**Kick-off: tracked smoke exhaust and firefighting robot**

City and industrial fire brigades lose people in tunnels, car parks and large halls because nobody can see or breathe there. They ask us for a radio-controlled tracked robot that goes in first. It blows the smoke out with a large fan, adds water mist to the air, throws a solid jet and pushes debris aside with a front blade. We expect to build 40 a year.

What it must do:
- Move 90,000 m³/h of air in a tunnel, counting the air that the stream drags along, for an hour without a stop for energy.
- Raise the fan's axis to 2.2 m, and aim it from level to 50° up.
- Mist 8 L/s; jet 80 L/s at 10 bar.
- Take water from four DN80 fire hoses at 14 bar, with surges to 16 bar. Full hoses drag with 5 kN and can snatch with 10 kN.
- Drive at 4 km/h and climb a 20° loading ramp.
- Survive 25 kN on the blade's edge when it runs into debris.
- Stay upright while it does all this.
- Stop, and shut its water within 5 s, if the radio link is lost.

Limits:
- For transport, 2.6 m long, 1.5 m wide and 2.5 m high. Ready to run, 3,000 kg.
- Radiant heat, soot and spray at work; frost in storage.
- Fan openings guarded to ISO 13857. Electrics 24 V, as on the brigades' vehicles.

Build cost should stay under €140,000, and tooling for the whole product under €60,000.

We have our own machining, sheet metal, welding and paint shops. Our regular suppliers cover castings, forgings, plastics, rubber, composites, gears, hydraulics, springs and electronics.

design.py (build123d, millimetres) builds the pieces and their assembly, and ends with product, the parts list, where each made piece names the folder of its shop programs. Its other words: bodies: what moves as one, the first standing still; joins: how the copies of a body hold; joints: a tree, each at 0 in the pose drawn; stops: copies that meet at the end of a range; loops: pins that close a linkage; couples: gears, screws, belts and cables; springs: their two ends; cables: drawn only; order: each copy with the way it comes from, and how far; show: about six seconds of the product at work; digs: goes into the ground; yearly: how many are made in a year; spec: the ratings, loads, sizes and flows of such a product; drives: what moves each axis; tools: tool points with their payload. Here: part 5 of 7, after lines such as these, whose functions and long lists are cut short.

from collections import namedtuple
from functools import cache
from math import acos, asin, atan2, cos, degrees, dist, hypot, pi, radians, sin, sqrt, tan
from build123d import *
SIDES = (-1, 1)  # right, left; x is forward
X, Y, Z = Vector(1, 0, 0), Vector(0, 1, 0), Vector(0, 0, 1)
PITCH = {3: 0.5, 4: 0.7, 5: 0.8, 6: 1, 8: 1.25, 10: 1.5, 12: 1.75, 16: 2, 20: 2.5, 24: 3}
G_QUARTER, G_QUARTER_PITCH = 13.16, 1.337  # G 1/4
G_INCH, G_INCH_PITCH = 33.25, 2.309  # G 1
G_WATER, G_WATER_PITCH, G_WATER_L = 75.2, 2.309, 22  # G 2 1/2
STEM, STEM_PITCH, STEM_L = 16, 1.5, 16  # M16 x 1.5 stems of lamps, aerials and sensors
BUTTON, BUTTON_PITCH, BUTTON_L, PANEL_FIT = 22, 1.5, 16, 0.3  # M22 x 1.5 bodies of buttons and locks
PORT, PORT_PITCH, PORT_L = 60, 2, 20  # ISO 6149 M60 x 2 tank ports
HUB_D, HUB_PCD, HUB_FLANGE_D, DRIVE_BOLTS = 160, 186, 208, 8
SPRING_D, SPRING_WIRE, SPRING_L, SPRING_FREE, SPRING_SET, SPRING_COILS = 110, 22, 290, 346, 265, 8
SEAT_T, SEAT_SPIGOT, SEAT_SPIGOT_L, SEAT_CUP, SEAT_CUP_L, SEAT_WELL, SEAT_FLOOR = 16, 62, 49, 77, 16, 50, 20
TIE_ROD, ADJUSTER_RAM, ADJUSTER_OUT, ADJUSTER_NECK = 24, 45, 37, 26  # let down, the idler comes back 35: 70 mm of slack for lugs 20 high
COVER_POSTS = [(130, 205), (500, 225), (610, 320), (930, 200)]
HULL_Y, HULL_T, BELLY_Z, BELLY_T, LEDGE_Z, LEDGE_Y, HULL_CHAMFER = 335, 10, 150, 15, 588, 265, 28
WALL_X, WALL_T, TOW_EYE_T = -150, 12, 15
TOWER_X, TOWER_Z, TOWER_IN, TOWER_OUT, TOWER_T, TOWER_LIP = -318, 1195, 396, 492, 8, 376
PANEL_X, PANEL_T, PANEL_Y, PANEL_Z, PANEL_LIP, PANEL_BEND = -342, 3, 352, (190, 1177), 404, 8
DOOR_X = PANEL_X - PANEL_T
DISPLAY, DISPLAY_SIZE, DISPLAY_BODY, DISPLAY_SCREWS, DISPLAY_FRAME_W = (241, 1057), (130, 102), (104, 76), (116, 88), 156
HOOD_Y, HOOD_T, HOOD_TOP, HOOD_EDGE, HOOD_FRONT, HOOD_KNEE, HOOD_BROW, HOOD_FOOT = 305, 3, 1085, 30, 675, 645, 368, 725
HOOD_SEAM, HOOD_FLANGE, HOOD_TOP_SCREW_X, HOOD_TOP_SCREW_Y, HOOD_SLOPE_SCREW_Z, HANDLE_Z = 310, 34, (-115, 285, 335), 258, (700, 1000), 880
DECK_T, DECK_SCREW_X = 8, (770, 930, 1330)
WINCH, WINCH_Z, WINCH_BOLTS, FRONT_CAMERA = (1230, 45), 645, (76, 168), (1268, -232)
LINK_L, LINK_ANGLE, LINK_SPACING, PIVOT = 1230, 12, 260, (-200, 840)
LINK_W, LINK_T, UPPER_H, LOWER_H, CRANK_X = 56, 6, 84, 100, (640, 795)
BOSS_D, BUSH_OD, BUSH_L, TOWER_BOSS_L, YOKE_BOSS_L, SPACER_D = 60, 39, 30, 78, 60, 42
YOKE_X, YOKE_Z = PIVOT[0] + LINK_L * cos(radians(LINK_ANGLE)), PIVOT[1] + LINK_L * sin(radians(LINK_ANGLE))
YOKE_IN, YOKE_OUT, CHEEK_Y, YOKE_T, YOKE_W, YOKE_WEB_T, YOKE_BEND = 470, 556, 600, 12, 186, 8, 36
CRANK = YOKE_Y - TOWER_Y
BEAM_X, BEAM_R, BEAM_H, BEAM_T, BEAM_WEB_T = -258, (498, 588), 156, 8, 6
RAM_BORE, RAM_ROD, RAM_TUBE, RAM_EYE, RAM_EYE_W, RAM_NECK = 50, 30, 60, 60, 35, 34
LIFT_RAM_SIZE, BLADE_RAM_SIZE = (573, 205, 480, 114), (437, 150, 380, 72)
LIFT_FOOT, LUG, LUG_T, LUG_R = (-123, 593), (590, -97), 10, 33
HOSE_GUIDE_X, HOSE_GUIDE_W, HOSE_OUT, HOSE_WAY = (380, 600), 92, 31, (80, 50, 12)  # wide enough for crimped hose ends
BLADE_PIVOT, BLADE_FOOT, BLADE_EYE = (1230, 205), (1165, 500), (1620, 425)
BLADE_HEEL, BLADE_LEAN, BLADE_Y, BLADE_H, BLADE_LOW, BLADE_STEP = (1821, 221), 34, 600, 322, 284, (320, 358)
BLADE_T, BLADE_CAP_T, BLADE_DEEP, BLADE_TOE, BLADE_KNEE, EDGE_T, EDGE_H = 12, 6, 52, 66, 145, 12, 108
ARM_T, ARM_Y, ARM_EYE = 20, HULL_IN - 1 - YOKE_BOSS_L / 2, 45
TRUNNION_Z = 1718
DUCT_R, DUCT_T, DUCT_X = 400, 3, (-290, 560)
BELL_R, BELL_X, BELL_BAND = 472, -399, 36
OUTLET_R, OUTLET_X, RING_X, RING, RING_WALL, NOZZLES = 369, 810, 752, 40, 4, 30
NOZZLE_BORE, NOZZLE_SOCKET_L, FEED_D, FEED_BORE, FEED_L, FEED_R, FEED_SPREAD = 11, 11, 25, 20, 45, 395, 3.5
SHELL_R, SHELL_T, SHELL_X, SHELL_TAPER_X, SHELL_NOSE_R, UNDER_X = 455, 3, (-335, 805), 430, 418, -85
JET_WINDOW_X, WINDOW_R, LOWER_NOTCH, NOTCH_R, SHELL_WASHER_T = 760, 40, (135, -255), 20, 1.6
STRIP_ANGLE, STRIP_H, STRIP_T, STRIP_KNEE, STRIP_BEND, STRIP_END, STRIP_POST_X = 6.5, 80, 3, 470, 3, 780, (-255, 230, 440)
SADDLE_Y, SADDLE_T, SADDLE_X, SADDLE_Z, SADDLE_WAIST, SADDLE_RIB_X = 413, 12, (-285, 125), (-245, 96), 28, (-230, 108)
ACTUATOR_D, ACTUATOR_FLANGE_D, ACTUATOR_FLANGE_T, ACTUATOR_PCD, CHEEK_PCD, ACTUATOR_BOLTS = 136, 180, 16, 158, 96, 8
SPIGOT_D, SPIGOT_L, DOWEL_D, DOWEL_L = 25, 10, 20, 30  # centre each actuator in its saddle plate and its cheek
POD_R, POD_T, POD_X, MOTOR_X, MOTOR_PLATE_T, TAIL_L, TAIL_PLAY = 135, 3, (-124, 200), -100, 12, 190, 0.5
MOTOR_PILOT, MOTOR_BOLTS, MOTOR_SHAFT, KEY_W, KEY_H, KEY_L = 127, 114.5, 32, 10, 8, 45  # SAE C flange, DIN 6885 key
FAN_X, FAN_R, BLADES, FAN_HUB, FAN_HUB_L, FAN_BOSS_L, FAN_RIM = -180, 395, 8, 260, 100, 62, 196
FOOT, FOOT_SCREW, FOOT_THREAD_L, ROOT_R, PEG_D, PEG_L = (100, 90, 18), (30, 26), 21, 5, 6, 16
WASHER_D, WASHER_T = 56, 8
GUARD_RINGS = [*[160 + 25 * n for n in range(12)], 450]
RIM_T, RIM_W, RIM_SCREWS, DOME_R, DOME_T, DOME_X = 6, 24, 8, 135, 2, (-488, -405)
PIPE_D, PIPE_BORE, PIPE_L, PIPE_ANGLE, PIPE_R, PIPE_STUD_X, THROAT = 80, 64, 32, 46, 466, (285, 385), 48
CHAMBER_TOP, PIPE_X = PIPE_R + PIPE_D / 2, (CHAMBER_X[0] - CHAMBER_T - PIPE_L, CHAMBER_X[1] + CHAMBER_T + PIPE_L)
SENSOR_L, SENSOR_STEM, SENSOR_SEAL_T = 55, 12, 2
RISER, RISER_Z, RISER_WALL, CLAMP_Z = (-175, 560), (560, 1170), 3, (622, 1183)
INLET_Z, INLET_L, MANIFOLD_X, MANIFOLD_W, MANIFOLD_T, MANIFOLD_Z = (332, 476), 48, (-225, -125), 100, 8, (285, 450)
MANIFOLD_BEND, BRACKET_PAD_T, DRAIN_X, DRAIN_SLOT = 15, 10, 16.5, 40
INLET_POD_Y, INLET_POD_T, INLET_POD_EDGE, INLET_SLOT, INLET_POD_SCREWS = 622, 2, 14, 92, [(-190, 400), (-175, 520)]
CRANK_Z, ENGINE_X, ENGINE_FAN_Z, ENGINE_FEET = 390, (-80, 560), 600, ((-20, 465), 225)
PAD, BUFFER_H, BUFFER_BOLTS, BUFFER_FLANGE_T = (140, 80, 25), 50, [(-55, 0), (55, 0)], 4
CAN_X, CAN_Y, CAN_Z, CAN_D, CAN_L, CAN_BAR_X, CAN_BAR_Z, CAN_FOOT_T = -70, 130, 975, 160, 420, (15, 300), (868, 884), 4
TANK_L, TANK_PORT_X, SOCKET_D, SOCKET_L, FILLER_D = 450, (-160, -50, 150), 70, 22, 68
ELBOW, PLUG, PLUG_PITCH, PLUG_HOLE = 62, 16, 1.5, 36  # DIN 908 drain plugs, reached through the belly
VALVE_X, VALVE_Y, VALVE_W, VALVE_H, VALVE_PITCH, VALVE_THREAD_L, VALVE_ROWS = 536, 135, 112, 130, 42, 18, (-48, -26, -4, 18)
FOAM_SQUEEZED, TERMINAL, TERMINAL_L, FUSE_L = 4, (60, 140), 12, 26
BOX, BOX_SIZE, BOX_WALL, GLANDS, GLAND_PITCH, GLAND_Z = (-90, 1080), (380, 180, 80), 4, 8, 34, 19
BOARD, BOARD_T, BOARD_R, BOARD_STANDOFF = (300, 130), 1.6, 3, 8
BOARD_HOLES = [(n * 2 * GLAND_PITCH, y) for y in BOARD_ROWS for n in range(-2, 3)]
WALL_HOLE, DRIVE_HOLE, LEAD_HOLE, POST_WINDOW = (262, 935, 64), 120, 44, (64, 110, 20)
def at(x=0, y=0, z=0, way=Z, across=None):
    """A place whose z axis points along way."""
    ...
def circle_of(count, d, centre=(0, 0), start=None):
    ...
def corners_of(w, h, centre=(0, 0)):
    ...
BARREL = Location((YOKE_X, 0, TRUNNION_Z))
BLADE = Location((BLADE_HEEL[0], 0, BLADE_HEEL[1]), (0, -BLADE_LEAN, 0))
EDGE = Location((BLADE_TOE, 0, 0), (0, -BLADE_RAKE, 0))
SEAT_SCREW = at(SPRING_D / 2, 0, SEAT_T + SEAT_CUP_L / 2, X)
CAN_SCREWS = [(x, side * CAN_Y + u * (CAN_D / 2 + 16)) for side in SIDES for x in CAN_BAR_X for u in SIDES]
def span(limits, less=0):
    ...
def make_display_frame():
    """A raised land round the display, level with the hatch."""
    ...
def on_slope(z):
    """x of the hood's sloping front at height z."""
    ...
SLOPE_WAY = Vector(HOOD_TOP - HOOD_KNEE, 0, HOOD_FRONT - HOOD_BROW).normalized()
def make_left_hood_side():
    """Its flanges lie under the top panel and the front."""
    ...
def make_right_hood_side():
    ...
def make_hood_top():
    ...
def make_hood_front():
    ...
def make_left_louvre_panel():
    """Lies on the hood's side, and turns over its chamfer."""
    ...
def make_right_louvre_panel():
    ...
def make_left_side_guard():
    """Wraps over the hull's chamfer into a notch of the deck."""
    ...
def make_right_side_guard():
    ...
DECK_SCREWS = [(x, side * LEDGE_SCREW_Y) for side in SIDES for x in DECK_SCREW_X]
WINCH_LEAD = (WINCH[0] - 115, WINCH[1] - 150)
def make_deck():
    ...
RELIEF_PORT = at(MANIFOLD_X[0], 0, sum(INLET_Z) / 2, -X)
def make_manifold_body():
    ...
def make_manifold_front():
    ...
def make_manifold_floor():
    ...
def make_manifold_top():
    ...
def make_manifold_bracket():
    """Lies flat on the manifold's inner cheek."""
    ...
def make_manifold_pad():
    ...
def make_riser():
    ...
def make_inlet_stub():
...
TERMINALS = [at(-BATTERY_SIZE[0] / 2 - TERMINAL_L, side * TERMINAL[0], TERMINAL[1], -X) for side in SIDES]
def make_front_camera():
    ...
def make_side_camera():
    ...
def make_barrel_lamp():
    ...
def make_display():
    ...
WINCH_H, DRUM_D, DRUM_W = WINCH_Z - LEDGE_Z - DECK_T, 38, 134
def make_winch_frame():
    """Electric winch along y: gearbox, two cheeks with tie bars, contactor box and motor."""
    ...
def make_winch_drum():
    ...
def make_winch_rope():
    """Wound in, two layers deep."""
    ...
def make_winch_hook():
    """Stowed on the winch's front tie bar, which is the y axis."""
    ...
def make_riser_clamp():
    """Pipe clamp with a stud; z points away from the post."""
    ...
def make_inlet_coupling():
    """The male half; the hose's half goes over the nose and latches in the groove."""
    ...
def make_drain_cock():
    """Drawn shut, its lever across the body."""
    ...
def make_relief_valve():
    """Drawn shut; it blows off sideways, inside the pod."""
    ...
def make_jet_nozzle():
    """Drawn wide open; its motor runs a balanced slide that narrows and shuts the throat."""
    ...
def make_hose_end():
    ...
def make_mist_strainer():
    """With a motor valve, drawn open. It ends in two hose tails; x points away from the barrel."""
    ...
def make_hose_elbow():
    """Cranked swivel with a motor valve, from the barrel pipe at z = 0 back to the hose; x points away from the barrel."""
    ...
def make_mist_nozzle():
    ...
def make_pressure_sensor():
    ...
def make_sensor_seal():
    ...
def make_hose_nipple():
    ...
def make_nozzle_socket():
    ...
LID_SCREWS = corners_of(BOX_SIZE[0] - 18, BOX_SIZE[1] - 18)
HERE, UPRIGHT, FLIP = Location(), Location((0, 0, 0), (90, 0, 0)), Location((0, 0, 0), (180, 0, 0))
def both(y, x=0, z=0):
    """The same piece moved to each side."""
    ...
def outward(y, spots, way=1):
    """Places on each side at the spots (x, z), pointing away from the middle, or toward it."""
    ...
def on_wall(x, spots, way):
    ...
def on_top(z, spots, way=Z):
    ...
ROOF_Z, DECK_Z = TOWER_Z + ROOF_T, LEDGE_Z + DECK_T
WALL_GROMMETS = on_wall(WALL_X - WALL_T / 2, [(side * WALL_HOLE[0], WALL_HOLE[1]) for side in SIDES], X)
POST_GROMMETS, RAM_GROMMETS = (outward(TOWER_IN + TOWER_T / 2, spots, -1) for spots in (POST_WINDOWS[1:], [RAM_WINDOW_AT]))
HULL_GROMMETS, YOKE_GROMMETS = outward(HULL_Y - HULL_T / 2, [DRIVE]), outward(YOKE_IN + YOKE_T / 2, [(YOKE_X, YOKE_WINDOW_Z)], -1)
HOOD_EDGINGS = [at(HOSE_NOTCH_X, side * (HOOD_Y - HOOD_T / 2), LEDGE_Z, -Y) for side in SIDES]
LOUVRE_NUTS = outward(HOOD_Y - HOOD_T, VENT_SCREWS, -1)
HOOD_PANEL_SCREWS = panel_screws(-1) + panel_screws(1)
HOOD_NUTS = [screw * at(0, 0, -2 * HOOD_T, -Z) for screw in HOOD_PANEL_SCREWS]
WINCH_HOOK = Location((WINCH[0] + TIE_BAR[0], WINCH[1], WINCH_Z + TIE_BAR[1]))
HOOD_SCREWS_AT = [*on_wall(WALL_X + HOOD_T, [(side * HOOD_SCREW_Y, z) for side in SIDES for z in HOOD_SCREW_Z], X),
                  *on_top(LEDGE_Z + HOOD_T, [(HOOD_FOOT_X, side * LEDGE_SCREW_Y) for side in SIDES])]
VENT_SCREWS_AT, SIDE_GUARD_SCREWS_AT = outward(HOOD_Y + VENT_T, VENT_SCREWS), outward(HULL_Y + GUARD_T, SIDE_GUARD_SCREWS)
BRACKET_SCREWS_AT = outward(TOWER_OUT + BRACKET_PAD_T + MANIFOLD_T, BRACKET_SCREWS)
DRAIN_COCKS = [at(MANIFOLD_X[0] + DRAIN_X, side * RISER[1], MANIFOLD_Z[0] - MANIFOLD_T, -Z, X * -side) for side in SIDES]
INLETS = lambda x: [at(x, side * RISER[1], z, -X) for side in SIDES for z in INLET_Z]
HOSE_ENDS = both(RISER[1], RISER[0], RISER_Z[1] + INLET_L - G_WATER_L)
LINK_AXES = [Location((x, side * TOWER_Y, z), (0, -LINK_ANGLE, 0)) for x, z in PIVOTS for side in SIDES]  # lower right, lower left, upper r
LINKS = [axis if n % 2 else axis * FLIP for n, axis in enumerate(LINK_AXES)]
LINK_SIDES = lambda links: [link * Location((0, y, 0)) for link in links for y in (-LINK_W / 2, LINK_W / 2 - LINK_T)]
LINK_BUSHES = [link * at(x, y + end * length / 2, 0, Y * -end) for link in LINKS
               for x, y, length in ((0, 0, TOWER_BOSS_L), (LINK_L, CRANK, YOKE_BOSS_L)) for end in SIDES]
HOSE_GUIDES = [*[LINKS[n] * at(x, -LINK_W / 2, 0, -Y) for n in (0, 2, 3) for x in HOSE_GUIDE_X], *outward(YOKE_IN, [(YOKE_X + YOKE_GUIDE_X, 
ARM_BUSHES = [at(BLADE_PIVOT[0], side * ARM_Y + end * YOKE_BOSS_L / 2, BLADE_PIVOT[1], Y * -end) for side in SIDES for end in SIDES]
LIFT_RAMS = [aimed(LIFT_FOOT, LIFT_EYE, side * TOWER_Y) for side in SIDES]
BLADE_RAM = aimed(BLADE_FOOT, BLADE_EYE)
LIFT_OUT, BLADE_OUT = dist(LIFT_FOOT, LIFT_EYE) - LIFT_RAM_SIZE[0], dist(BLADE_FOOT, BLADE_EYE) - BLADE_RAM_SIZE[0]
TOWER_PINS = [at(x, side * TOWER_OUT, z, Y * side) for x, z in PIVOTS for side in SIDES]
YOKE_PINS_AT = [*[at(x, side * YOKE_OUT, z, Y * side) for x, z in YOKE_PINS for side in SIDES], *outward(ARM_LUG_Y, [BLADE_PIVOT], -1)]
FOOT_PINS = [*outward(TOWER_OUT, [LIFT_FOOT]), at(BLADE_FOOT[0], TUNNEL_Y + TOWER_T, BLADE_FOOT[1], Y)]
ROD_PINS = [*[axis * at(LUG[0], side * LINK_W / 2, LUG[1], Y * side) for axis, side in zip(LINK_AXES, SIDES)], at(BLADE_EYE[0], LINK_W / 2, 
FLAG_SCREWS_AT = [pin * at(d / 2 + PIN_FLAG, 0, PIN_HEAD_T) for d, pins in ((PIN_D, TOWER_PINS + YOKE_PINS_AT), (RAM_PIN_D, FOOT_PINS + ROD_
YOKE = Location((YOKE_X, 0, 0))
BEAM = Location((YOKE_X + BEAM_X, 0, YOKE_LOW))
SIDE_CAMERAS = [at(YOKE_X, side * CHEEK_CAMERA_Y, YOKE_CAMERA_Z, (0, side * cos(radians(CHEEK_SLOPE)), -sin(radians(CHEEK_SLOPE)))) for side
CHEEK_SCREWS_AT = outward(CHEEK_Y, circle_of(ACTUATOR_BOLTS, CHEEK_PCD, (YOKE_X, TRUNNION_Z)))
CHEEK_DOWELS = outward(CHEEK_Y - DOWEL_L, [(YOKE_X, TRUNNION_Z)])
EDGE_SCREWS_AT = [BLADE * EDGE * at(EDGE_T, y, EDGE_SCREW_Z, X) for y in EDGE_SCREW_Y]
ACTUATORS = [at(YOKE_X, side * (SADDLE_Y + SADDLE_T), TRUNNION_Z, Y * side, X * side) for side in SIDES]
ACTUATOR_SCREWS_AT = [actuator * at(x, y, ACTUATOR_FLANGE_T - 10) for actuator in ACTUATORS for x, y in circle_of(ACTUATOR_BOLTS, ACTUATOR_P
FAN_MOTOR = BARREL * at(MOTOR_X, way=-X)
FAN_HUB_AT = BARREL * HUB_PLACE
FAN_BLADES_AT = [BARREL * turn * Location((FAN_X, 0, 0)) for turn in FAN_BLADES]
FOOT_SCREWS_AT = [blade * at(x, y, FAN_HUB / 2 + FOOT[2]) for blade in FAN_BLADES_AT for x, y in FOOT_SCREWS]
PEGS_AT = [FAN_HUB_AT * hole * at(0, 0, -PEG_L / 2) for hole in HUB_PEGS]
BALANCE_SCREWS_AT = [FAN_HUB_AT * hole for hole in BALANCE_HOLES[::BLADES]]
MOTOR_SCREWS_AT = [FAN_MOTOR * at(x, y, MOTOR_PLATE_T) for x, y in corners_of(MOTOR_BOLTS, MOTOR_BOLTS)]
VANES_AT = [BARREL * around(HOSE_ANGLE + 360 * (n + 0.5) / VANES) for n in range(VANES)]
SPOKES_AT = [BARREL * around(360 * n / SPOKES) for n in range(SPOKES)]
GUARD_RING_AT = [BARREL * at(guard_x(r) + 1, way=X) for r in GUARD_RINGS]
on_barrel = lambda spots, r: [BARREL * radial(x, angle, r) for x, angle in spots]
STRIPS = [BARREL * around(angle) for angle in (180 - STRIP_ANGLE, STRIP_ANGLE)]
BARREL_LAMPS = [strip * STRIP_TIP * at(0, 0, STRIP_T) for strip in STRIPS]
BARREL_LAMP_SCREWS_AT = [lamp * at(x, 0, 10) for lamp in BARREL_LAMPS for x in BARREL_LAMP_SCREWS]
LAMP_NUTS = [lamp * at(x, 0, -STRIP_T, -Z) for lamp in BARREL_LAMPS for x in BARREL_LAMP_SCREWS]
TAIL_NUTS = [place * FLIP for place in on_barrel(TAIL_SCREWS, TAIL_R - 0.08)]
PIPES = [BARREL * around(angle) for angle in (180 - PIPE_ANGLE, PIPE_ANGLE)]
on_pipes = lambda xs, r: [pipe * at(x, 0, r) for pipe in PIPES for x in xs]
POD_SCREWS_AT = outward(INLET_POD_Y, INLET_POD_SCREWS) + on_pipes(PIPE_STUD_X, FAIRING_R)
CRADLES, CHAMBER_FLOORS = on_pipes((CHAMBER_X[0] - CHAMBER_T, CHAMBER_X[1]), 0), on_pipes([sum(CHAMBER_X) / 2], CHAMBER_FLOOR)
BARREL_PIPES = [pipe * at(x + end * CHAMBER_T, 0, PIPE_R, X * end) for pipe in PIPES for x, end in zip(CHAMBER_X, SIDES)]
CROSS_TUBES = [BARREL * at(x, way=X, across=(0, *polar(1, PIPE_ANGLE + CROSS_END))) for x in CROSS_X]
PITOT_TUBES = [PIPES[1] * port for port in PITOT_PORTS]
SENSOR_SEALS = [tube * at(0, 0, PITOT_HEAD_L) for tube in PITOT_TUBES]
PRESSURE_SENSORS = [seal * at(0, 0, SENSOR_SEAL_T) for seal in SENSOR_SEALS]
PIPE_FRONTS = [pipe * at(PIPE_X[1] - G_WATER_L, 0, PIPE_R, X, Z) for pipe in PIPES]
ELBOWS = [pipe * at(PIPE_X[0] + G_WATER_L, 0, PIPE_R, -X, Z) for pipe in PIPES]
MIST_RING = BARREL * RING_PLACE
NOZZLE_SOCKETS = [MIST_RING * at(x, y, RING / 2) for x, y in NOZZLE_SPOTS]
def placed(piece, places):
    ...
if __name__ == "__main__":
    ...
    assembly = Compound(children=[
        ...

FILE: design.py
        Location((DOOR_X, *DISPLAY)) * make_display_frame(),  # Display frame-1
        at(DOOR_X, *DISPLAY, -X) * make_display(),  # Display-1
        *placed(make_socket_screw(4, 12), on_wall(PANEL_X + PANEL_T, corners_of(*DISPLAY_SCREWS, DISPLAY), X)),  # Display screw
        HERE * make_right_hood_side(),  # Right hood side-1
        HERE * make_left_hood_side(),  # Left hood side-1
        HERE * make_hood_top(),  # Hood top-1
        HERE * make_hood_front(),  # Hood front-1
        at(on_slope(HANDLE_Z), 0, HANDLE_Z, SLOPE_WAY) * make_hood_handle(),  # Hood handle-1
        *placed(make_clinch_nut(6), HOOD_NUTS),  # Hood nut
        *placed(make_button_screw(6, 12), HOOD_PANEL_SCREWS),  # Hood panel screw
        *placed(make_hood_edging(), HOOD_EDGINGS),  # Hood edging
        *placed(make_clinch_nut(6), LOUVRE_NUTS),  # Louvre nut
        *placed(make_button_screw(8, 12), HOOD_SCREWS_AT),  # Hood screw
        HERE * make_right_louvre_panel(),  # Right louvre panel-1
        HERE * make_left_louvre_panel(),  # Left louvre panel-1
        HERE * make_right_side_guard(),  # Right side guard-1
        HERE * make_left_side_guard(),  # Left side guard-1
        *placed(make_button_screw(6, 10), VENT_SCREWS_AT + SIDE_GUARD_SCREWS_AT),  # Trim screw
        Location((0, 0, LEDGE_Z)) * make_deck(),  # Deck-1
        *placed(make_button_screw(8, 16), on_top(DECK_Z, DECK_SCREWS)),  # Deck screw
        at(*WINCH_LEAD, LEDGE_Z + DECK_T / 2) * make_grommet(DECK_T, LEAD_HOLE),  # Deck grommet-1
        Location((*WINCH, DECK_Z)) * make_winch_frame(),  # Winch frame-1
        at(*WINCH, WINCH_Z, Y) * make_winch_drum(),  # Winch drum-1
        at(*WINCH, WINCH_Z, Y) * at(0, 0, -DRUM_W / 2) * make_winch_rope(),  # Winch rope-1
        WINCH_HOOK * make_winch_hook(),  # Winch hook-1
        *placed(make_hex_screw(8, 20), on_top(LEDGE_Z, corners_of(*WINCH_BOLTS, WINCH), -Z)),  # Winch screw
        at(*FRONT_CAMERA, DECK_Z) * make_front_camera(),  # Front camera-1

        *placed(make_manifold_body(), both(RISER[1])),  # Manifold body
        *placed(make_manifold_front(), both(RISER[1])),  # Manifold front
        *placed(make_manifold_floor(), both(RISER[1], MANIFOLD_X[0], MANIFOLD_Z[0] - MANIFOLD_T)),  # Manifold floor
        *placed(make_manifold_top(), both(RISER[1], RISER[0], RISER_Z[0])),  # Manifold top
        *placed(make_drain_cock(), DRAIN_COCKS),  # Drain cock
        *placed(make_relief_valve(), [manifold * RELIEF_PORT for manifold in both(RISER[1])]),  # Relief valve
        *placed(make_manifold_pad(), both(TOWER_OUT + BRACKET_PAD_T / 2)),  # Manifold pad
        *placed(make_manifold_bracket(), both(TOWER_OUT + BRACKET_PAD_T + MANIFOLD_T / 2)),  # Manifold bracket
        *placed(make_hex_screw(10, 20), BRACKET_SCREWS_AT),  # Bracket screw
        *placed(make_riser(), both(RISER[1], RISER[0], RISER_Z[0] + MANIFOLD_T)),  # Riser
        *placed(make_inlet_stub(), INLETS(MANIFOLD_X[0]) + both(RISER[1], RISER[0], RISER_Z[1])),  # Inlet stub
        *placed(make_hose_end(), HOSE_ENDS),  # Hose end
        *placed(make_inlet_coupling(), INLETS(MANIFOLD_X[0] - INLET_L + G_WATER_L)),  # Inlet coupling
        *placed(make_riser_clamp(), [at(RISER[0], side * TOWER_OUT, z, Y * side) for side in SIDES for z in CLAMP_Z]),  # Riser clamp
        *placed(make_cover_stud(), outward(RISER[1] + MANIFOLD_W / 2, INLET_POD_SCREWS) + on_pipes(PIPE_STUD_X, CHAMBER_TOP)),  # Cover stud
        HERE * make_right_inlet_pod(),  # Right inlet pod-1
        HERE * make_left_inlet_pod(),  # Left inlet pod-1
        *placed(make_button_screw(6, 10), POD_SCREWS_AT),  # Pod screw

        *placed(make_lower_link_side(), LINK_SIDES(LINKS[:2])),  # Lower link side
        *placed(make_upper_link_side(), LINK_SIDES(LINKS[2:])),  # Upper link side
        *placed(make_link_flange(), [link * at(0, 0, side * (h - LINK_T) / 2) for link, h in zip(LINKS, (LOWER_H, LOWER_H, UPPER_H, UPPER_H)) for side in SIDES]),  # Link flange
        *placed(make_tower_boss(), [link * at(0, -TOWER_BOSS_L / 2, 0, Y) for link in LINKS]),  # Tower boss
        *placed(make_yoke_boss(), [link * at(LINK_L, CRANK - YOKE_BOSS_L / 2, 0, Y) for link in LINKS] + outward(ARM_Y - YOKE_BOSS_L / 2, [BLADE_PIVOT])),  # Yoke boss
        *placed(make_pivot_bush(), LINK_BUSHES + ARM_BUSHES),  # Pivot bush
        *placed(make_lift_lug(), [axis * side for axis in LINK_AXES[:2] for side in both((LINK_W - LUG_T) / 2)]),  # Lift lug
        *placed(make_hose_guide(), HOSE_GUIDES),  # Hose guide
        *placed(make_grommet(LINK_T, *HOSE_WAY), [guide * at(0, 0, HOSE_OUT, X) for guide in HOSE_GUIDES]),  # Hose grommet
        *placed(make_ram_barrel(*LIFT_RAM_SIZE), LIFT_RAMS),  # Lift cylinder
        *placed(make_ram_rod(*LIFT_RAM_SIZE), [ram * at(LIFT_OUT) for ram in LIFT_RAMS]),  # Lift rod
        *placed(make_tower_pin(), TOWER_PINS),  # Tower pin
        *placed(make_yoke_pin(), YOKE_PINS_AT),  # Yoke pin
        *placed(make_foot_pin(), FOOT_PINS),  # Foot pin
        *placed(make_rod_pin(), ROD_PINS),  # Rod pin
        *placed(make_button_screw(6, 12), FLAG_SCREWS_AT),  # Flag screw
        YOKE * make_right_cheek(),  # Right cheek-1
        YOKE * make_left_cheek(),  # Left cheek-1
        *placed(make_yoke_inner_plate(), [YOKE * Location((0, 0, 0), (0, 0, 180)), YOKE]),  # Yoke inner plate
        *placed(make_yoke_front_web(), [at(YOKE_X + (YOKE_W - YOKE_WEB_T) / 2, across=X * side) for side in SIDES]),  # Yoke front web
        *placed(make_yoke_rear_web(), [at(YOKE_X - (YOKE_W - YOKE_WEB_T) / 2, across=X * side) for side in SIDES]),  # Yoke rear web
        *placed(make_beam_flange(), [BEAM, BEAM * at(0, 0, BEAM_H - BEAM_T)]),  # Beam flange
        BEAM * at(0, 0, BEAM_T) * make_beam_rear_web(),  # Beam rear web-1
        BEAM * at(0, 0, BEAM_T) * make_beam_front_web(),  # Beam front web-1
        *placed(make_side_camera(), SIDE_CAMERAS),  # Side camera
        *placed(make_grommet(YOKE_T, LEAD_HOLE), YOKE_GROMMETS),  # Yoke grommet

        BLADE * make_blade_back(),  # Blade back-1
        BLADE * make_blade_face(),  # Blade face-1
        BLADE * at(BLADE_DEEP / 2, across=Y) * make_blade_cap(),  # Blade cap-1
        BLADE * at(BLADE_T) * make_blade_sole(),  # Blade sole-1
        *placed(make_blade_end(), [BLADE * side for side in both(BLADE_Y - BLADE_T / 2)]),  # Blade end
        BLADE * EDGE * make_wear_edge(),  # Wear edge-1
        *placed(make_hex_screw(12, 25), EDGE_SCREWS_AT),  # Edge screw
        *placed(make_blade_arm(), both(ARM_Y)),  # Blade arm
        *placed(make_blade_lug(), both((LINK_W - LUG_T) / 2)),  # Blade lug
        BLADE_RAM * make_ram_barrel(*BLADE_RAM_SIZE),  # Blade cylinder-1
        BLADE_RAM * at(BLADE_OUT) * make_ram_rod(*BLADE_RAM_SIZE),  # Blade rod-1

        BARREL * make_duct(),  # Duct-1
        BARREL * BELL_PLACE * make_intake_bell(),  # Intake bell-1
        BARREL * at(OUTLET_X, way=-X) * make_outlet_cone(),  # Outlet cone-1
        BARREL * make_motor_pod(),  # Motor pod-1
        FAN_MOTOR * make_motor_plate(),  # Motor plate-1

        *placed(make_guide_vane(), VANES_AT),  # Guide vane
        *placed(make_saddle_plate(), both(SADDLE_Y + SADDLE_T / 2, YOKE_X, TRUNNION_Z)),  # Saddle plate
        BARREL * at(0, -SADDLE_Y - SADDLE_T / 2, SADDLE_WINDOW_Z, Y) * make_grommet(SADDLE_T, *SADDLE_WINDOW),  # Saddle grommet-1
        *placed(make_saddle_rib(), [BARREL * at(x, across=X * side) for side in SIDES for x in SADDLE_RIB_X]),  # Saddle rib
        *placed(make_shell_post(), on_barrel(SHELL_SPOTS, DUCT_R + DUCT_T)),  # Shell post
        *placed(make_strip_post(), on_barrel(STRIP_SPOTS, DUCT_R + DUCT_T)),  # Strip post
        PIPES[0] * make_mist_chamber(),  # Mist chamber-1
        PIPES[1] * make_jet_chamber(),  # Jet chamber-1
        *placed(make_chamber_floor(), CHAMBER_FLOORS),  # Chamber floor
        *placed(make_cross_tube(), CROSS_TUBES),  # Cross tube
        *placed(make_pipe_cradle(), CRADLES),  # Pipe cradle
        *placed(make_barrel_pipe(), BARREL_PIPES),  # Barrel pipe
        *placed(make_pitot_tube(), PITOT_TUBES),  # Pitot tube
        *placed(make_sensor_seal(), SENSOR_SEALS),  # Sensor seal
        *placed(make_pressure_sensor(), PRESSURE_SENSORS),  # Pressure sensor
        MIST_RING * make_mist_ring(),  # Mist ring-1
        *placed(make_hose_nipple(), [MIST_RING * at(x, y, -RING / 2, -Z) for x, y in RING_FEEDS]),  # Hose nipple
        *placed(make_nozzle_socket(), NOZZLE_SOCKETS),  # Nozzle socket
        *placed(make_mist_nozzle(), [socket * at(0, 0, NOZZLE_SOCKET_L) for socket in NOZZLE_SOCKETS]),  # Mist nozzle
        PIPE_FRONTS[0] * make_mist_strainer(),  # Mist strainer-1
        PIPE_FRONTS[1] * make_jet_nozzle(),  # Jet nozzle-1
        *placed(make_hose_elbow(), ELBOWS),  # Hose elbow
        FAN_MOTOR * make_fan_motor(),  # Fan motor-1
        FAN_MOTOR * make_fan_shaft(),  # Fan shaft-1
        *placed(make_hex_screw(12, 30), MOTOR_SCREWS_AT),  # Motor screw
        FAN_MOTOR * make_fan_key(),  # Fan key-1
        FAN_HUB_AT * make_fan_hub(),  # Fan hub-1
        *placed(make_fan_blade(), FAN_BLADES_AT),  # Fan blade
        *placed(make_dowel(PEG_D, PEG_L), PEGS_AT),  # Blade dowel
        *placed(make_socket_screw(10, 35), FOOT_SCREWS_AT),  # Blade screw
        *placed(make_set_screw(10, 12), BALANCE_SCREWS_AT),  # Balancing screw
        FAN_HUB_AT * at(0, 0, FAN_BOSS_L) * make_hub_washer(),  # Hub washer-1
        FAN_HUB_AT * at(0, 0, FAN_BOSS_L + WASHER_T) * make_hex_screw(12, 30),  # Hub screw-1
        BARREL * TAIL_PLACE * make_tail_cone(),  # Tail cone-1
        *placed(make_button_screw(5, 10), on_barrel(TAIL_SCREWS, POD_R)),  # Tail screw
        *placed(make_clinch_nut(5), TAIL_NUTS),  # Tail nut
        BARREL * make_guard_rim(),  # Guard rim-1
        *placed(make_guard_spoke(), SPOKES_AT),  # Guard spoke
        BARREL * at(DOME_X[0] + DOME_T, way=X) * make_guard_dome(),  # Guard dome-1
        GUARD_RING_AT[0] * make_guard_ring(0),  # Guard ring 320-1
        GUARD_RING_AT[1] * make_guard_ring(1),  # Guard ring 370-1
        GUARD_RING_AT[2] * make_guard_ring(2),  # Guard ring 420-1
        GUARD_RING_AT[3] * make_guard_ring(3),  # Guard ring 470-1
        GUARD_RING_AT[4] * make_guard_ring(4),  # Guard ring 520-1
        GUARD_RING_AT[5] * make_guard_ring(5),  # Guard ring 570-1
        GUARD_RING_AT[6] * make_guard_ring(6),  # Guard ring 620-1
        GUARD_RING_AT[7] * make_guard_ring(7),  # Guard ring 670-1
        GUARD_RING_AT[8] * make_guard_ring(8),  # Guard ring 720-1
        GUARD_RING_AT[9] * make_guard_ring(9),  # Guard ring 770-1
        GUARD_RING_AT[10] * make_guard_ring(10),  # Guard ring 820-1
        GUARD_RING_AT[11] * make_guard_ring(11),  # Guard ring 870-1
        GUARD_RING_AT[12] * make_guard_ring(12),  # Guard ring 900-1
        *placed(make_rim_washer(), on_barrel(RIM_HOLES, RIM_R + RIM_T)),  # Rim washer
        *placed(make_button_screw(6, 12), on_barrel(RIM_HOLES, BELL_R + DUCT_T)),  # Rim screw
        BARREL * make_upper_shell(),  # Upper shell-1
        BARREL * FLIP * make_lower_shell(),  # Lower shell-1
        *placed(make_shell_washer(), on_barrel(SHELL_SPOTS, SHELL_R)),  # Shell washer
        *placed(make_button_screw(6, 16), on_barrel(SHELL_SPOTS, SHELL_R + SHELL_WASHER_T)),  # Shell screw
        *placed(make_button_screw(6, 16), on_barrel(STRIP_SPOTS, STRIP_R + STRIP_T)),  # Strip screw
        STRIPS[0] * make_right_strip(),  # Right strip-1
        STRIPS[1] * make_left_strip(),  # Left strip-1
        *placed(make_barrel_lamp(), BARREL_LAMPS),  # Barrel lamp
        *placed(make_socket_screw(5, 16), BARREL_LAMP_SCREWS_AT),  # Lamp screw
        *placed(make_clinch_nut(5), LAMP_NUTS),  # Lamp nut
        PIPES[0] * make_mist_fairing(),  # Mist fairing-1
        PIPES[1] * make_jet_fairing(),  # Jet fairing-1
        *placed(make_actuator_shaft(), ACTUATORS),  # Actuator shaft
        *placed(make_actuator_housing(), ACTUATORS),  # Actuator housing
        *placed(make_socket_screw(10, 20), ACTUATOR_SCREWS_AT),  # Actuator screw
        *placed(make_cheek_shim(), [actuator * at(0, 0, ACTUATOR_L) for actuator in ACTUATORS]),  # Cheek shim
        *placed(make_dowel(DOWEL_D, DOWEL_L, 10), CHEEK_DOWELS),  # Cheek dowel
        *placed(make_button_screw(10, 25), CHEEK_SCREWS_AT),  # Cheek screw
    ])


# ---------------------------------------------------------------- the product

ORANGE, BLACK, GREY, WHITE = "#f46a0e paint", "#1b1b1d paint", "#3a3b3d paint", "#f3f3f3 paint"
S235, S355, DC01, C45, STAINLESS, SHEET_ALU = "mild steel S235", "structural steel S355", "steel DC01", "steel C45", "stainless steel 304", "aluminium 5052-H32"
HAND = ("right", "left")
RING_NAMES = [f"Guard ring {2 * r}" for r in GUARD_RINGS]


def made(material, finish, *names, **more):
    return {name: {"folder": name.lower().replace(" ", "_"), "material": material, "finish": finish, **more} for name in names}


def unit(bought, material, finish, grams, *threads):
    return {"bought": bought, "material": material, "finish": finish, "grams": grams, **({"threads": list(threads)} if threads else {})}


def thread(d, depth, place=HERE, pitch=None, male=False):
    """A thread that runs from the place against its z axis."""
    return {"male": male, "d": d, "pitch": pitch or PITCH[d], "from": list(place.position), "to": list((place * at(0, 0, -depth)).position)}


def stem(d=STEM, depth=10, pitch=STEM_PITCH):
    return thread(d, depth, HERE, pitch, True)


def tapped(d, depth, places):
    return [thread(d, depth, place) for place in places]


WATER_THREAD = thread(G_WATER, G_WATER_L, at(way=-Z), G_WATER_PITCH)
TRAVEL_DRIVE = "hydraulic travel drive: 18 cm3 piston motor, 36:1 planetary hub, spring brake, face seals, speed pickup"
LIFT_CYLINDER, BLADE_CYLINDER = (f"hydraulic cylinder {RAM_BORE}/{RAM_ROD} x {stroke}, 210 bar, 30 mm eyes, with holding valve and stroke sensor"
                                 for closed, stroke, tube, valve in (LIFT_RAM_SIZE, BLADE_RAM_SIZE))
ACTUATOR = "helical hydraulic rotary actuator 930 N m at 210 bar, with bearings, holding valve and angle sensor"
FAN_DRIVE = "hydraulic piston motor 45 cm3, 350 bar, SAE C, with taper bearings, shaft seal and speed pickup"
WINCH_UNIT = "winch gear motor 24 V 1.2 kW, 12 kN, with drum, brake, contactors, cut-out and hook"
BEARING, IDLER_BEARING = "double-row ball bearing 3205-2RS, 25 x 52 x 20.6", "double-row ball bearing 3207-2RS, 35 x 72 x 27"
ADJUSTER = "track adjuster: grease cylinder 45 x 60, 400 bar, with fill valve, spring flange and M24 tie rod"
LOCK, HINGE, ENCLOSURE = "quarter-turn lock, 22 mm", "surface hinge 62 x 52", "die-cast enclosure 380 x 180 x 86, IP66, with gasket and eight sealed, keyed panel sockets on short leads"
PORT_THREAD, LONG_STEM, BUTTON_THREAD = stem(PORT, PORT_L, PORT_PITCH), stem(depth=STEM_L), stem(BUTTON, BUTTON_L, BUTTON_PITCH)

pieces = {
    **made(S235, BLACK, "Belly", "Tower wall", "Tower roof", "Right post", "Left post", "Post inner plate", "Post cap", "Post web", "Tow eye", "Tunnel web", "Arm lug",
           "Eye spacer", "Engine pad", "Battery tray", "Abutment", "Outrigger", "Outrigger pad", "Outrigger foot", "Valve shelf", "Shelf foot",
           "Cover post", "Spring seat", "Motor plate", "Guide vane", "Saddle plate", "Saddle rib", "Shell post", "Strip post",
           "Manifold pad", "Tank base", "Oil tank base", "Filter ring", "Guard rim", "Guard spoke", *RING_NAMES),
    **made(S235, ORANGE, "Right hull side", "Left hull side"),
    **made(S235, GREY, "Deck"),
    **made(S355, GREY, "Lower link side", "Upper link side", "Link flange", "Tower boss", "Yoke boss", "Lift lug", "Hose guide",
           "Right cheek", "Left cheek", "Yoke inner plate", "Yoke front web", "Yoke rear web", "Beam flange", "Beam rear web", "Beam front web"),
    **made(S355, BLACK, "Blade back", "Blade face", "Blade cap", "Blade sole", "Blade end", "Blade arm", "Blade lug",
           "Frame inner plate", "Frame outer plate", "Frame shelf", "Fork guide", "Guide bulkhead", "Drive rib", "Nut plate", "Idler fork", "Fork plate", "Fork shank"),
    **made(DC01, BLACK, "Duct", "Intake bell", "Outlet cone", "Motor pod", "Guard dome", "Tank hoop", "Tank side", "Oil tank hoop", "Oil tank wall", "Battery strap"),
    **made(DC01, GREY, "Right louvre panel", "Left louvre panel", "Right side guard", "Left side guard"),
    **made(DC01, ORANGE, "Rear panel", "Door", "Mesh panel", "Lock mesh panel", "Hatch", "Hatch frame", "Hatch hook", "Right inlet pod", "Left inlet pod",
           "Display frame", "Right hood side", "Left hood side", "Hood front"),
    **made(DC01, ORANGE, "Hood top", inside=BLACK),
    **made(DC01, WHITE, "Right track cover", "Left track cover"),
    **made(C45, BLACK, "Idler", "Roller"),
    **made(C45, "zinc steel", "Hub washer"),
    **made(C45, "blackened steel", "Axle", "Tower pin", "Yoke pin", "Foot pin", "Rod pin"),
    **made("alloy steel 42CrMo4", "blackened steel", "Idler axle"),
    **made("stainless steel 420", "stainless steel", "Axle collar", "Idler collar"),
    **made("wear steel 450 HB", BLACK, "Sprocket", "Wear edge"),
    **made("spring steel", BLACK, "Recoil spring"),
    **made(STAINLESS, BLACK, "Manifold body", "Manifold front", "Manifold floor", "Manifold top", "Manifold bracket", "Cover stud", "Barrel pipe", "Mist ring",
           "Mist chamber", "Jet chamber", "Chamber floor", "Cross tube", "Pipe cradle", "Pitot tube"),
    **made(STAINLESS, BLACK, "Inlet stub", inside=BLACK),
    **made(STAINLESS, "silver", "Riser"),
    **made(STAINLESS, "stainless steel", "Cheek shim"),
    **made(SHEET_ALU, ORANGE, "Right strip", "Left strip", "Mist fairing", "Jet fairing"),
    **made(SHEET_ALU, BLACK, "Tail cone"),
    **made("aluminium 6061-T6", "black anodised aluminium", "Fan hub"),
    **made("aluminium A356", BLACK, "Fan blade"),
    **made(SHEET_ALU, WHITE, "Upper shell", "Lower shell"),
    **made("FR4", "green", "Controller board"),
    **{name: {"bought": size} for name, size in {
        "Outrigger screw": "ISO4017 M16x45", "Belly screw": "ISO4017 M16x30", "Axle screw": "ISO4017 M12x25", "Idler screw": "ISO4017 M16x30",
        "Mount screw": "ISO4762 M10x25", "Abutment screw": "ISO4017 M12x45", "Adjuster nut": "ISO4032 M24",
        "Seat screw": "ISO4026 M8x25", "Balancing screw": "ISO4026 M10x12", "Blade dowel": "ISO2338 6x16", "Can screw": "ISO4017 M8x16", "Shelf screw": "ISO4762 M8x35",
        "Filter screw": "ISO4762 M8x20", "Hood nut": "CLINCH M6",
        "Drive screw": "ISO4762 M12x25", "Sprocket screw": "ISO4762 M12x35", "Tank screw": "ISO4017 M10x20", "Engine screw": "ISO4017 M12x30",
        "Pump screw": "ISO4762 M12x40", "Valve screw": "ISO4762 M10x25", "Wall screw": "ISO4017 M8x12", "Strap screw": "ISO4017 M8x16",
        "Board screw": "ISO4762 M3x8", "Lid screw": "ISO4762 M4x16", "Box screw": "ISO7380 M6x12", "Display screw": "ISO4762 M4x12", "Winch screw": "ISO4017 M8x20",
        "Motor screw": "ISO4017 M12x30", "Blade screw": "ISO4762 M10x35", "Hub screw": "ISO4017 M12x30", "Tail screw": "ISO7380 M5x10",
        "Actuator screw": "ISO4762 M10x20", "Lamp screw": "ISO4762 M5x16", "Bracket screw": "ISO4017 M10x20",
        "Stem nut": "ISO4035 M16x1.5", "Louvre nut": "CLINCH M6", "Hinge nut": "CLINCH M5", "Lamp nut": "CLINCH M5", "Tail nut": "CLINCH M5"}.items()},
    **{name: {"bought": size, "finish": finish} for name, (size, finish) in {
        "Hinge screw": ("ISO7380 M5x16", "blackened steel"), "Door screw": ("ISO7380 M5x12", "blackened steel"), "Hood screw": ("ISO7380 M8x12", "blackened steel"),
        "Edge screw": ("ISO4017 M12x25", "blackened steel"), "Rim screw": ("ISO7380 M6x12", "blackened steel"),
        "Trim screw": ("ISO7380 M6x10", GREY), "Deck screw": ("ISO7380 M8x16", GREY), "Flag screw": ("ISO7380 M6x12", GREY), "Cheek screw": ("ISO7380 M10x25", GREY),
        "Panel screw": ("ISO7380 M6x10", ORANGE), "Hood panel screw": ("ISO7380 M6x12", ORANGE), "Pod screw": ("ISO7380 M6x10", ORANGE), "Strip screw": ("ISO7380 M6x16", ORANGE),
        "Shell screw": ("ISO7380 M6x16", WHITE), "Cover screw": ("ISO7380 M8x16", WHITE)}.items()},
    "Track belt": unit("rubber track 300 x 52.5 x 61, flame-retardant, with steel cores and cords", "rubber", "black rubber", 92000),
    "Travel motor": unit(TRAVEL_DRIVE, "cast iron", BLACK, 17000, *tapped(12, 16, on_top(0, circle_of(DRIVE_BOLTS, HUB_PCD), -Z))),
    "Travel hub": unit(TRAVEL_DRIVE, "steel", BLACK, 19000, *tapped(12, 18, on_top(HUB_FACE, circle_of(DRIVE_BOLTS, HUB_PCD)))),
    "Rim washer": unit("thick washer DIN 7349 M6, 17 x 6.4 x 3", "steel", "blackened steel", 5),
    "Shell washer": unit("large washer ISO 7093 M6, 18 x 6.4 x 1.6", "steel", WHITE, 3),
    **{name: unit(f"clip-on rubber edge profile for {t} mm plate, cut to length", "rubber EPDM", "black rubber", grams) for name, t, grams in (
        ("Wall grommet", WALL_T, 10), ("Post grommet", TOWER_T, 13), ("Ram grommet", TOWER_T, 12), ("Hull grommet", HULL_T, 17), ("Deck grommet", DECK_T, 6),
        ("Hose grommet", LINK_T, 8), ("Yoke grommet", YOKE_T, 7), ("Saddle grommet", SADDLE_T, 17), ("Hood edging", HOOD_T, 20))},
    "Battery pad": unit("foam pad 40 x 16 x 6, self-adhesive", "EPDM foam", "black rubber", 1),
    "Hood handle": unit("weld-on bow handle 120 x 40 x 10", "mild steel S235", ORANGE, 110),
    "Bearing inner ring": unit(BEARING, "bearing steel 100Cr6", "steel", 65),
    "Bearing outer ring": unit(BEARING, "bearing steel 100Cr6", "steel", 115),
    "Wheel seal": unit("rotary shaft seal 35 x 52 x 7, type AS, nbr", "rubber NBR", "black rubber", 18),
    "Axle washer": unit("thick washer DIN 6340 M12, 35 x 13 x 5", "hardened steel", "blackened steel", 32),
    "Idler bearing inner ring": unit(IDLER_BEARING, "bearing steel 100Cr6", "steel", 170),
    "Idler bearing outer ring": unit(IDLER_BEARING, "bearing steel 100Cr6", "steel", 270),
    "Idler seal": unit("rotary shaft seal 50 x 72 x 8, type AS, nbr", "rubber NBR", "black rubber", 34),
    "Idler washer": unit("thick washer DIN 6340 M16, 45 x 17 x 6", "hardened steel", "blackened steel", 64),
    "Adjuster": unit(ADJUSTER, "steel", BLACK, 4500, thread(TIE_ROD, 40, at(0, 0, TIE_ROD_END), male=True)),
    "Adjuster ram": unit(ADJUSTER, "steel, hard chromed", "chrome", 1350, thread(12, 24, at(way=-Z))),
    "Winch rope": unit("steel wire rope 6 mm, 7 m, 25 kN", "steel", "blackened steel", 1050),
    "Pivot bush": unit("wrapped composite bush 35 x 39 x 30", "mild steel strip with sintered bronze and PTFE lining", "tin-plated steel", 52),
    "Lift cylinder": unit(LIFT_CYLINDER, "steel", GREY, 6200),
    "Lift rod": unit(LIFT_CYLINDER, "steel, hard chromed", "chrome", 3700),
    "Blade cylinder": unit(BLADE_CYLINDER, "steel", GREY, 5400),
    "Blade rod": unit(BLADE_CYLINDER, "steel, hard chromed", "chrome", 3200),
    "Actuator housing": unit(ACTUATOR, "steel", BLACK, 10500, *tapped(10, 20, on_top(ACTUATOR_L, circle_of(ACTUATOR_BOLTS, CHEEK_PCD)))),
    "Actuator shaft": unit(ACTUATOR, "steel", BLACK, 7500),
    "Cheek dowel": unit(f"pull dowel ISO 8735, {DOWEL_D} m6 x {DOWEL_L}", "hardened steel", "blackened steel", 62),
    "Fan motor": unit(FAN_DRIVE, "cast iron", BLACK, 19000, *tapped(12, 20, on_top(0, corners_of(MOTOR_BOLTS, MOTOR_BOLTS)))),
    "Fan shaft": unit(FAN_DRIVE, "steel", "steel", 2000, thread(12, 28, at(0, 0, SHAFT_END))),
    "Fan key": unit(f"parallel key DIN6885 A {KEY_W} x {KEY_H} x {KEY_L}", "steel C45", "steel", 27),
    "Engine": unit("turbo diesel engine 2.9 L, 75 kW at 2300 rpm, SAE 4, with guarded fan, lagged manifold, controller, 24 V starter and 55 A alternator", "cast iron",
                   "#4a5560 paint", 281000, *tapped(12, 24, on_wall(ENGINE_X[1], PUMP_SCREWS, X)), *tapped(8, span(CAN_BAR_Z), on_top(CAN_BAR_Z[1], CAN_SCREWS))),
    "Engine mount": unit("captive engine mount 160 kg, 50 Shore A, with stops at 2.5 mm, M12, flange holes 110 apart", "rubber NR in a steel bell", "zinc steel", 850,
                         thread(12, 18, at(0, 0, BUFFER_H))),
    "Pump": unit("tandem hydraulic piston pump 53 + 63 cm3, 350 bar, SAE C, with charge pump 15 cm3, flushing valve and swivel elbows", "cast iron", "#24476e paint", 60000),
    "Valve bank": unit("proportional hydraulic valve bank, 5 sections, 280 bar, three with 210 bar limiters and port reliefs, 24 V 0.8 A solenoids, with swivel elbows and tees",
                       "cast iron", "#24476e paint", 24000, *tapped(10, VALVE_THREAD_L, VALVE_THREADS)),
    "Air cleaner": unit("engine air cleaner, 160 mm", "steel", BLACK, 4500),
    "Silencer": unit("lagged silencer with spark arrester and rain flap, 160 mm", "stainless steel", "stainless steel", 11000),
    "Cooler": unit("combined water and oil cooler 600 x 665 with plenum, shroud, beaded stubs, header and 1 bar pressure cap", "aluminium", BLACK, 38000),
    "Battery": unit("AGM battery 12 V 45 Ah, front terminals M8", "lead and ABS", "black plastic", 14500, *tapped(8, TERMINAL_L, TERMINALS)),
    "Main fuse": unit("battery terminal fuse 250 A, M8", "pa6", "red plastic", 70, thread(8, 10, male=True)),
    "Tank socket": unit("weld-on port M60 x 2", "mild steel S235", BLACK, 175, thread(PORT, SOCKET_L, at(way=-Z), PORT_PITCH)),
    "Fuel elbow": unit("twin tank elbow with feed and return dip tubes 10 mm and sealing ring, M60 x 2", "steel", "zinc steel", 750, PORT_THREAD),
    "Fuel sender": unit("fuel level sender 24 V, with sealing ring, M60 x 2", "aluminium", "aluminium", 380, PORT_THREAD),
    "Oil sender": unit("oil level and temperature sender 24 V, with sealing ring, M60 x 2", "aluminium", "aluminium", 240, PORT_THREAD),
    "Suction elbow": unit("swivel tank elbow DN50 with sealing ring, M60 x 2", "steel", "zinc steel", 1300, PORT_THREAD),
    "Return filter": unit("tank-top return filter 200 L/min with bypass, two inlets and flange seal", "aluminium", GREY, 2400),
    "Drain plug": unit("screw plug DIN908 M16x1.5, steel, with sealing ring", "steel", "zinc steel", 24, stem(PLUG, 12, PLUG_PITCH)),
    "Filler cap": unit("filler neck with breather cap and sealing ring, M60 x 2", "pa6", "black plastic", 180, PORT_THREAD),
    "Oil filler cap": unit("short filler neck with breather cap, dipstick and sealing ring, M60 x 2", "pa6", "black plastic", 140, PORT_THREAD),
    "Tilt sensor": unit("two-axis tilt sensor 24 V, CAN, IP67", "aluminium", BLACK, 120),
    "Control box": unit(ENCLOSURE, "aluminium", "#8a8d90 paint", 2000, *tapped(4, 14, on_top(BOX_SIZE[2], LID_SCREWS)),
                        *tapped(3, 8, on_top(BOX_WALL + BOARD_STANDOFF, BOARD_HOLES))),
    "Control box lid": unit(ENCLOSURE, "aluminium", "#8a8d90 paint", 900),
    "Radio": unit("radio receiver with two stop contacts, video unit with four PoE ports, and 4G router, 24 V 30 W, CAN", "aluminium", "#8a8d90 paint", 1300),
    "Aerial": unit("rod aerial, M16 bulkhead", "glass fibre", "black plastic", 140, LONG_STEM),
    "Rear camera": unit("network camera, PoE 24 V 3 W, IP67", "aluminium", BLACK, 220, LONG_STEM),
    "Front camera": unit("pan and tilt network camera post, PoE 24 V 6 W, IP67", "aluminium", BLACK, 900, LONG_STEM),
    "Side camera": unit("dome network camera, PoE 24 V 2 W, IP67", "aluminium", BLACK, 110, stem()),
    "Gas sensor": unit("multi-gas sensor head 24 V 2 W", "aluminium", BLACK, 180, LONG_STEM),
    "Microphone": unit("microphone and sounder head 24 V 2 W", "aluminium", BLACK, 110, LONG_STEM),
    "Beacon": unit("LED beacon 24 V 5 W, red", "pc", "#f01418 plastic", 130, LONG_STEM),
    "Marker lamp": unit("LED marker lamp 24 V 1 W, red", "pc", "#f01418 plastic", 25, stem()),
    "Headlamp": unit("LED work lamp 24 V 18 W", "aluminium", "chrome", 320, stem(depth=14)),
    "Barrel lamp": unit("LED work lamp 24 V 10 W, flat housing", "aluminium", ORANGE, 420),
    "Stop button": unit("emergency stop button 22 mm, 40 mm head, 2 NC", "pa6", "#f01418 plastic", 60, BUTTON_THREAD),
    "Isolator": unit("battery isolator switch 24 V 250 A, with 20 A fuse", "pa6", "#f01418 plastic", 160, BUTTON_THREAD),
    "Button nut": unit("fixing ring M22 x 1.5", "steel", "zinc steel", 12, thread(BUTTON, 6, at(way=-Z), BUTTON_PITCH)),
    "Service socket": unit("circular socket M16 with cap, for the wired controller and the charger", "brass", "chrome", 40, stem(depth=14)),
    "Display": unit("CAN display 5 inch, 24 V 6 W", "pc", "#15131f plastic", 450, *tapped(4, 7, on_top(0, corners_of(*DISPLAY_SCREWS), -Z))),
    "Red reflector": unit("reflector strip 96 x 33, red, self-adhesive", "acrylic", "#f5202a plastic", 4),
    "White reflector": unit("reflector strip 96 x 33, white, self-adhesive", "acrylic", "#e4e4e4 plastic", 4),
    "Hinge fixed leaf": unit(HINGE, "zinc", BLACK, 80),
    "Hinge moving leaf": unit(HINGE, "zinc", BLACK, 55),
    "Lock housing": unit(LOCK, "zinc", BLACK, 170, BUTTON_THREAD),
    "Lock nut": unit(LOCK, "steel", "zinc steel", 12, thread(BUTTON, 6, at(way=-Z), BUTTON_PITCH)),
    "Lock tongue": unit(LOCK, "steel", "zinc steel", 35),
    "Winch frame": unit(WINCH_UNIT, "aluminium", BLACK, 8000, *tapped(8, 16, on_top(0, corners_of(*WINCH_BOLTS), -Z))),
    "Winch drum": unit(WINCH_UNIT, "steel", "steel", 2000),
    "Winch hook": unit(WINCH_UNIT, "steel", "blackened steel", 90),
    "Riser clamp": unit("pipe clamp 80 mm with M8 stud", "steel", BLACK, 330, thread(8, TOWER_T, male=True)),
    "Hose end": unit("crimped end of a DN65 hose, with swivel nut and gasket", "aluminium", "silver", 450, WATER_THREAD),
    "Inlet coupling": unit("fire hose quick coupling DN80 with check flap and gasket, G 2 1/2", "aluminium", BLACK, 520, WATER_THREAD),
    "Drain cock": unit("mini ball valve G 1/4, 30 bar", "brass", BLACK, 70, stem(G_QUARTER, MANIFOLD_T, G_QUARTER_PITCH)),
    "Hose elbow": unit("swivel elbow DN65 with spring-closing motor valve 24 V 12 W, CAN, and gasket, G 2 1/2", "aluminium", BLACK, 3800, WATER_THREAD),
    "Relief valve": unit("pressure relief valve G 1, set to 16 bar, with sealing ring", "brass", BLACK, 420, stem(G_INCH, MANIFOLD_T, G_INCH_PITCH)),
    "Pressure sensor": unit("pressure sensor G 1/4, 25 bar, 24 V, CAN", STAINLESS, "stainless steel", 80, stem(G_QUARTER, SENSOR_STEM, G_QUARTER_PITCH)),
    "Sensor seal": unit("bonded sealing washer G 1/4, 20.6 x 13.7 x 2", STAINLESS, "stainless steel", 2),
    "Jet nozzle": unit("monitor nozzle 80 L/s at 10 bar, with motor slide valve 24 V 6 W, CAN, swivel nut and gasket, G 2 1/2", "aluminium", "black anodised aluminium", 2300,
                       WATER_THREAD),
    "Mist strainer": unit("strainer with motor valve DN32 24 V 6 W, CAN, swivel nut and gasket, G 2 1/2 to two DN25 hoses", "aluminium", "aluminium", 1200, WATER_THREAD),
    "Hose nipple": unit("weld-on hose nipple DN25", STAINLESS, "stainless steel", 40),
    "Nozzle socket": unit("weld-on half socket G 1/4", STAINLESS, BLACK, 10, thread(G_QUARTER, NOZZLE_SOCKET_L, at(way=-Z), G_QUARTER_PITCH)),
    "Mist nozzle": unit("mist nozzle G 1/4, 16 L/min at 10 bar", "brass", "brass", 25, stem(G_QUARTER, 9, G_QUARTER_PITCH)),
}
pieces["Spring seat"]["threads"] = [thread(8, (SPRING_D - SEAT_CUP) / 2, SEAT_SCREW)]


def some(name, first=1, last=None):
    return [f"{name}-{n}" for n in range(first, (last or first) + 1)]


def share(name, k, each=1):
    """The k-th lot of that many copies, counted from 0."""
    return some(name, k * each + 1, (k + 1) * each)


def z_of(place):
    return [round(v, 6) for v in place.z_axis.direction]


def put(copies, way=None, travel=200, **more):
    return {"put": copies, **({"from": list(way), "travel": travel} if way else {}), **more}


def driven(name, places, first=1, travel=45):
    """Steps for copies that go in against their z axes, one step for each direction."""
    lots = {}
    for n, place in enumerate(places, first):
        lots.setdefault(tuple(z_of(place)), []).append(f"{name}-{n}")
    return [put(copies, way, travel) for way, copies in lots.items()]


def lot(name, places, k, each, travel=45):
    return driven(name, places[k * each:(k + 1) * each], k * each + 1, travel)


def aside(name, steps, way=None, travel=200, **more):
    """A group that is built on the bench and then put in."""
    return [{"group": name, "steps": steps}, put([f"@{name}"], way, travel, **more)]


def join(how, firsts, seconds):
    joins.extend([a, b, how] for a in firsts for b in seconds)

def hinge(name, on, moves, point, axis=Y, **more):
    joints.append({"name": name, "type": "hinge", "on": on, "moves": moves, "at": list(point), "axis": list(axis), **more})


def pivot(point, y=0):
    return [point[0], y, point[1]]


bodies, joins, joints, loops, couples, stops, springs, drives = {"hull": []}, [], [], [], [], [], [], []

# Fixing screws go in with medium thread locker, the hub, blade and axle screws and the adjusters' nuts with high strength, the nozzles with thread sealant.
# Hull: MIG fillet welds, pivots reamed in line afterwards
hull_steps = [put(some("Belly")), put(some("Tow eye"), -Z), put(some("Engine pad", 1, 4), Z), put(some("Tower wall"), Z, 1100)]
join("weld", some("Belly"), some("Tow eye") + some("Engine pad", 1, 4) + some("Tower wall"))
join("weld", some("Belly"), some("Tunnel web", 1, 2) + some("Arm lug", 1, 2) + some("Post inner plate", 1, 2))
for k, side in enumerate(SIDES):
    hull_side, post, inner, web = f"{HAND[k].title()} hull side-1", f"{HAND[k].title()} post-1", f"Post inner plate-{k + 1}", f"Tunnel web-{k + 1}"
    inner_spacer, outer_spacer, web_spacer = f"Eye spacer-{2 + k}", f"Eye spacer-{1 + 3 * k}", f"Eye spacer-{5 + k}"
    tray_posts = share("Cover post", len(COVER_POSTS) + k, 2)
    hull_steps += [
        *aside(f"{HAND[k]} tunnel web", [put([web]), put([web_spacer], Y * -side)], path=[[-60, 0, 0], [0, 0, 450]]),
        put(share("Arm lug", k), -Z), put(share("Battery tray", k), Y * side, 350), put(tray_posts, Z),
        *aside(f"{HAND[k]} hull side", [put([hull_side]), put(share("Nut plate", k, 2), Y * -side)], Y * side),
        put([inner], Y * side), put([inner_spacer], Y * side), put(share("Post web", k), Y * side), put(share("Post cap", k), Y * side),
        *aside(f"{HAND[k]} post", [put([post]), put([outer_spacer], Y * -side)], Y * side), put(share("Manifold pad", k), Y * side)]
    join("weld", [hull_side], ["Belly-1", "Tower wall-1", f"Battery tray-{k + 1}", *share("Nut plate", k, 2)])
    join("weld", [inner], ["Tower wall-1", "Tower roof-1", post, inner_spacer])
    join("weld", [inner, post], share("Post web", k) + share("Post cap", k))
    join("weld", [post], [outer_spacer, f"Manifold pad-{k + 1}"])
    join("weld", share("Battery tray", k), tray_posts)
    join("weld", [web], [web_spacer, f"Battery tray-{k + 1}"])
hull_steps.append(put(some("Tower roof"), Z))
join("weld", some("Tower wall"), some("Tower roof"))
order = [*hull_steps, *driven("Wall grommet", WALL_GROMMETS), *driven("Post grommet", POST_GROMMETS), *driven("Ram grommet", RAM_GROMMETS),
         *driven("Hull grommet", HULL_GROMMETS)]

# Undercarriages; the frames are welded on spacer bars that stand in for the wheels
ROLLER_PIECES = ("Axle", "Bearing inner ring", "Bearing outer ring", "Wheel seal", "Axle collar", "Axle washer", "Axle screw")
IDLER_PIECES = ("Idler axle", "Idler bearing inner ring", "Idler bearing outer ring", "Idler seal", "Idler collar", "Idler washer", "Idler screw")
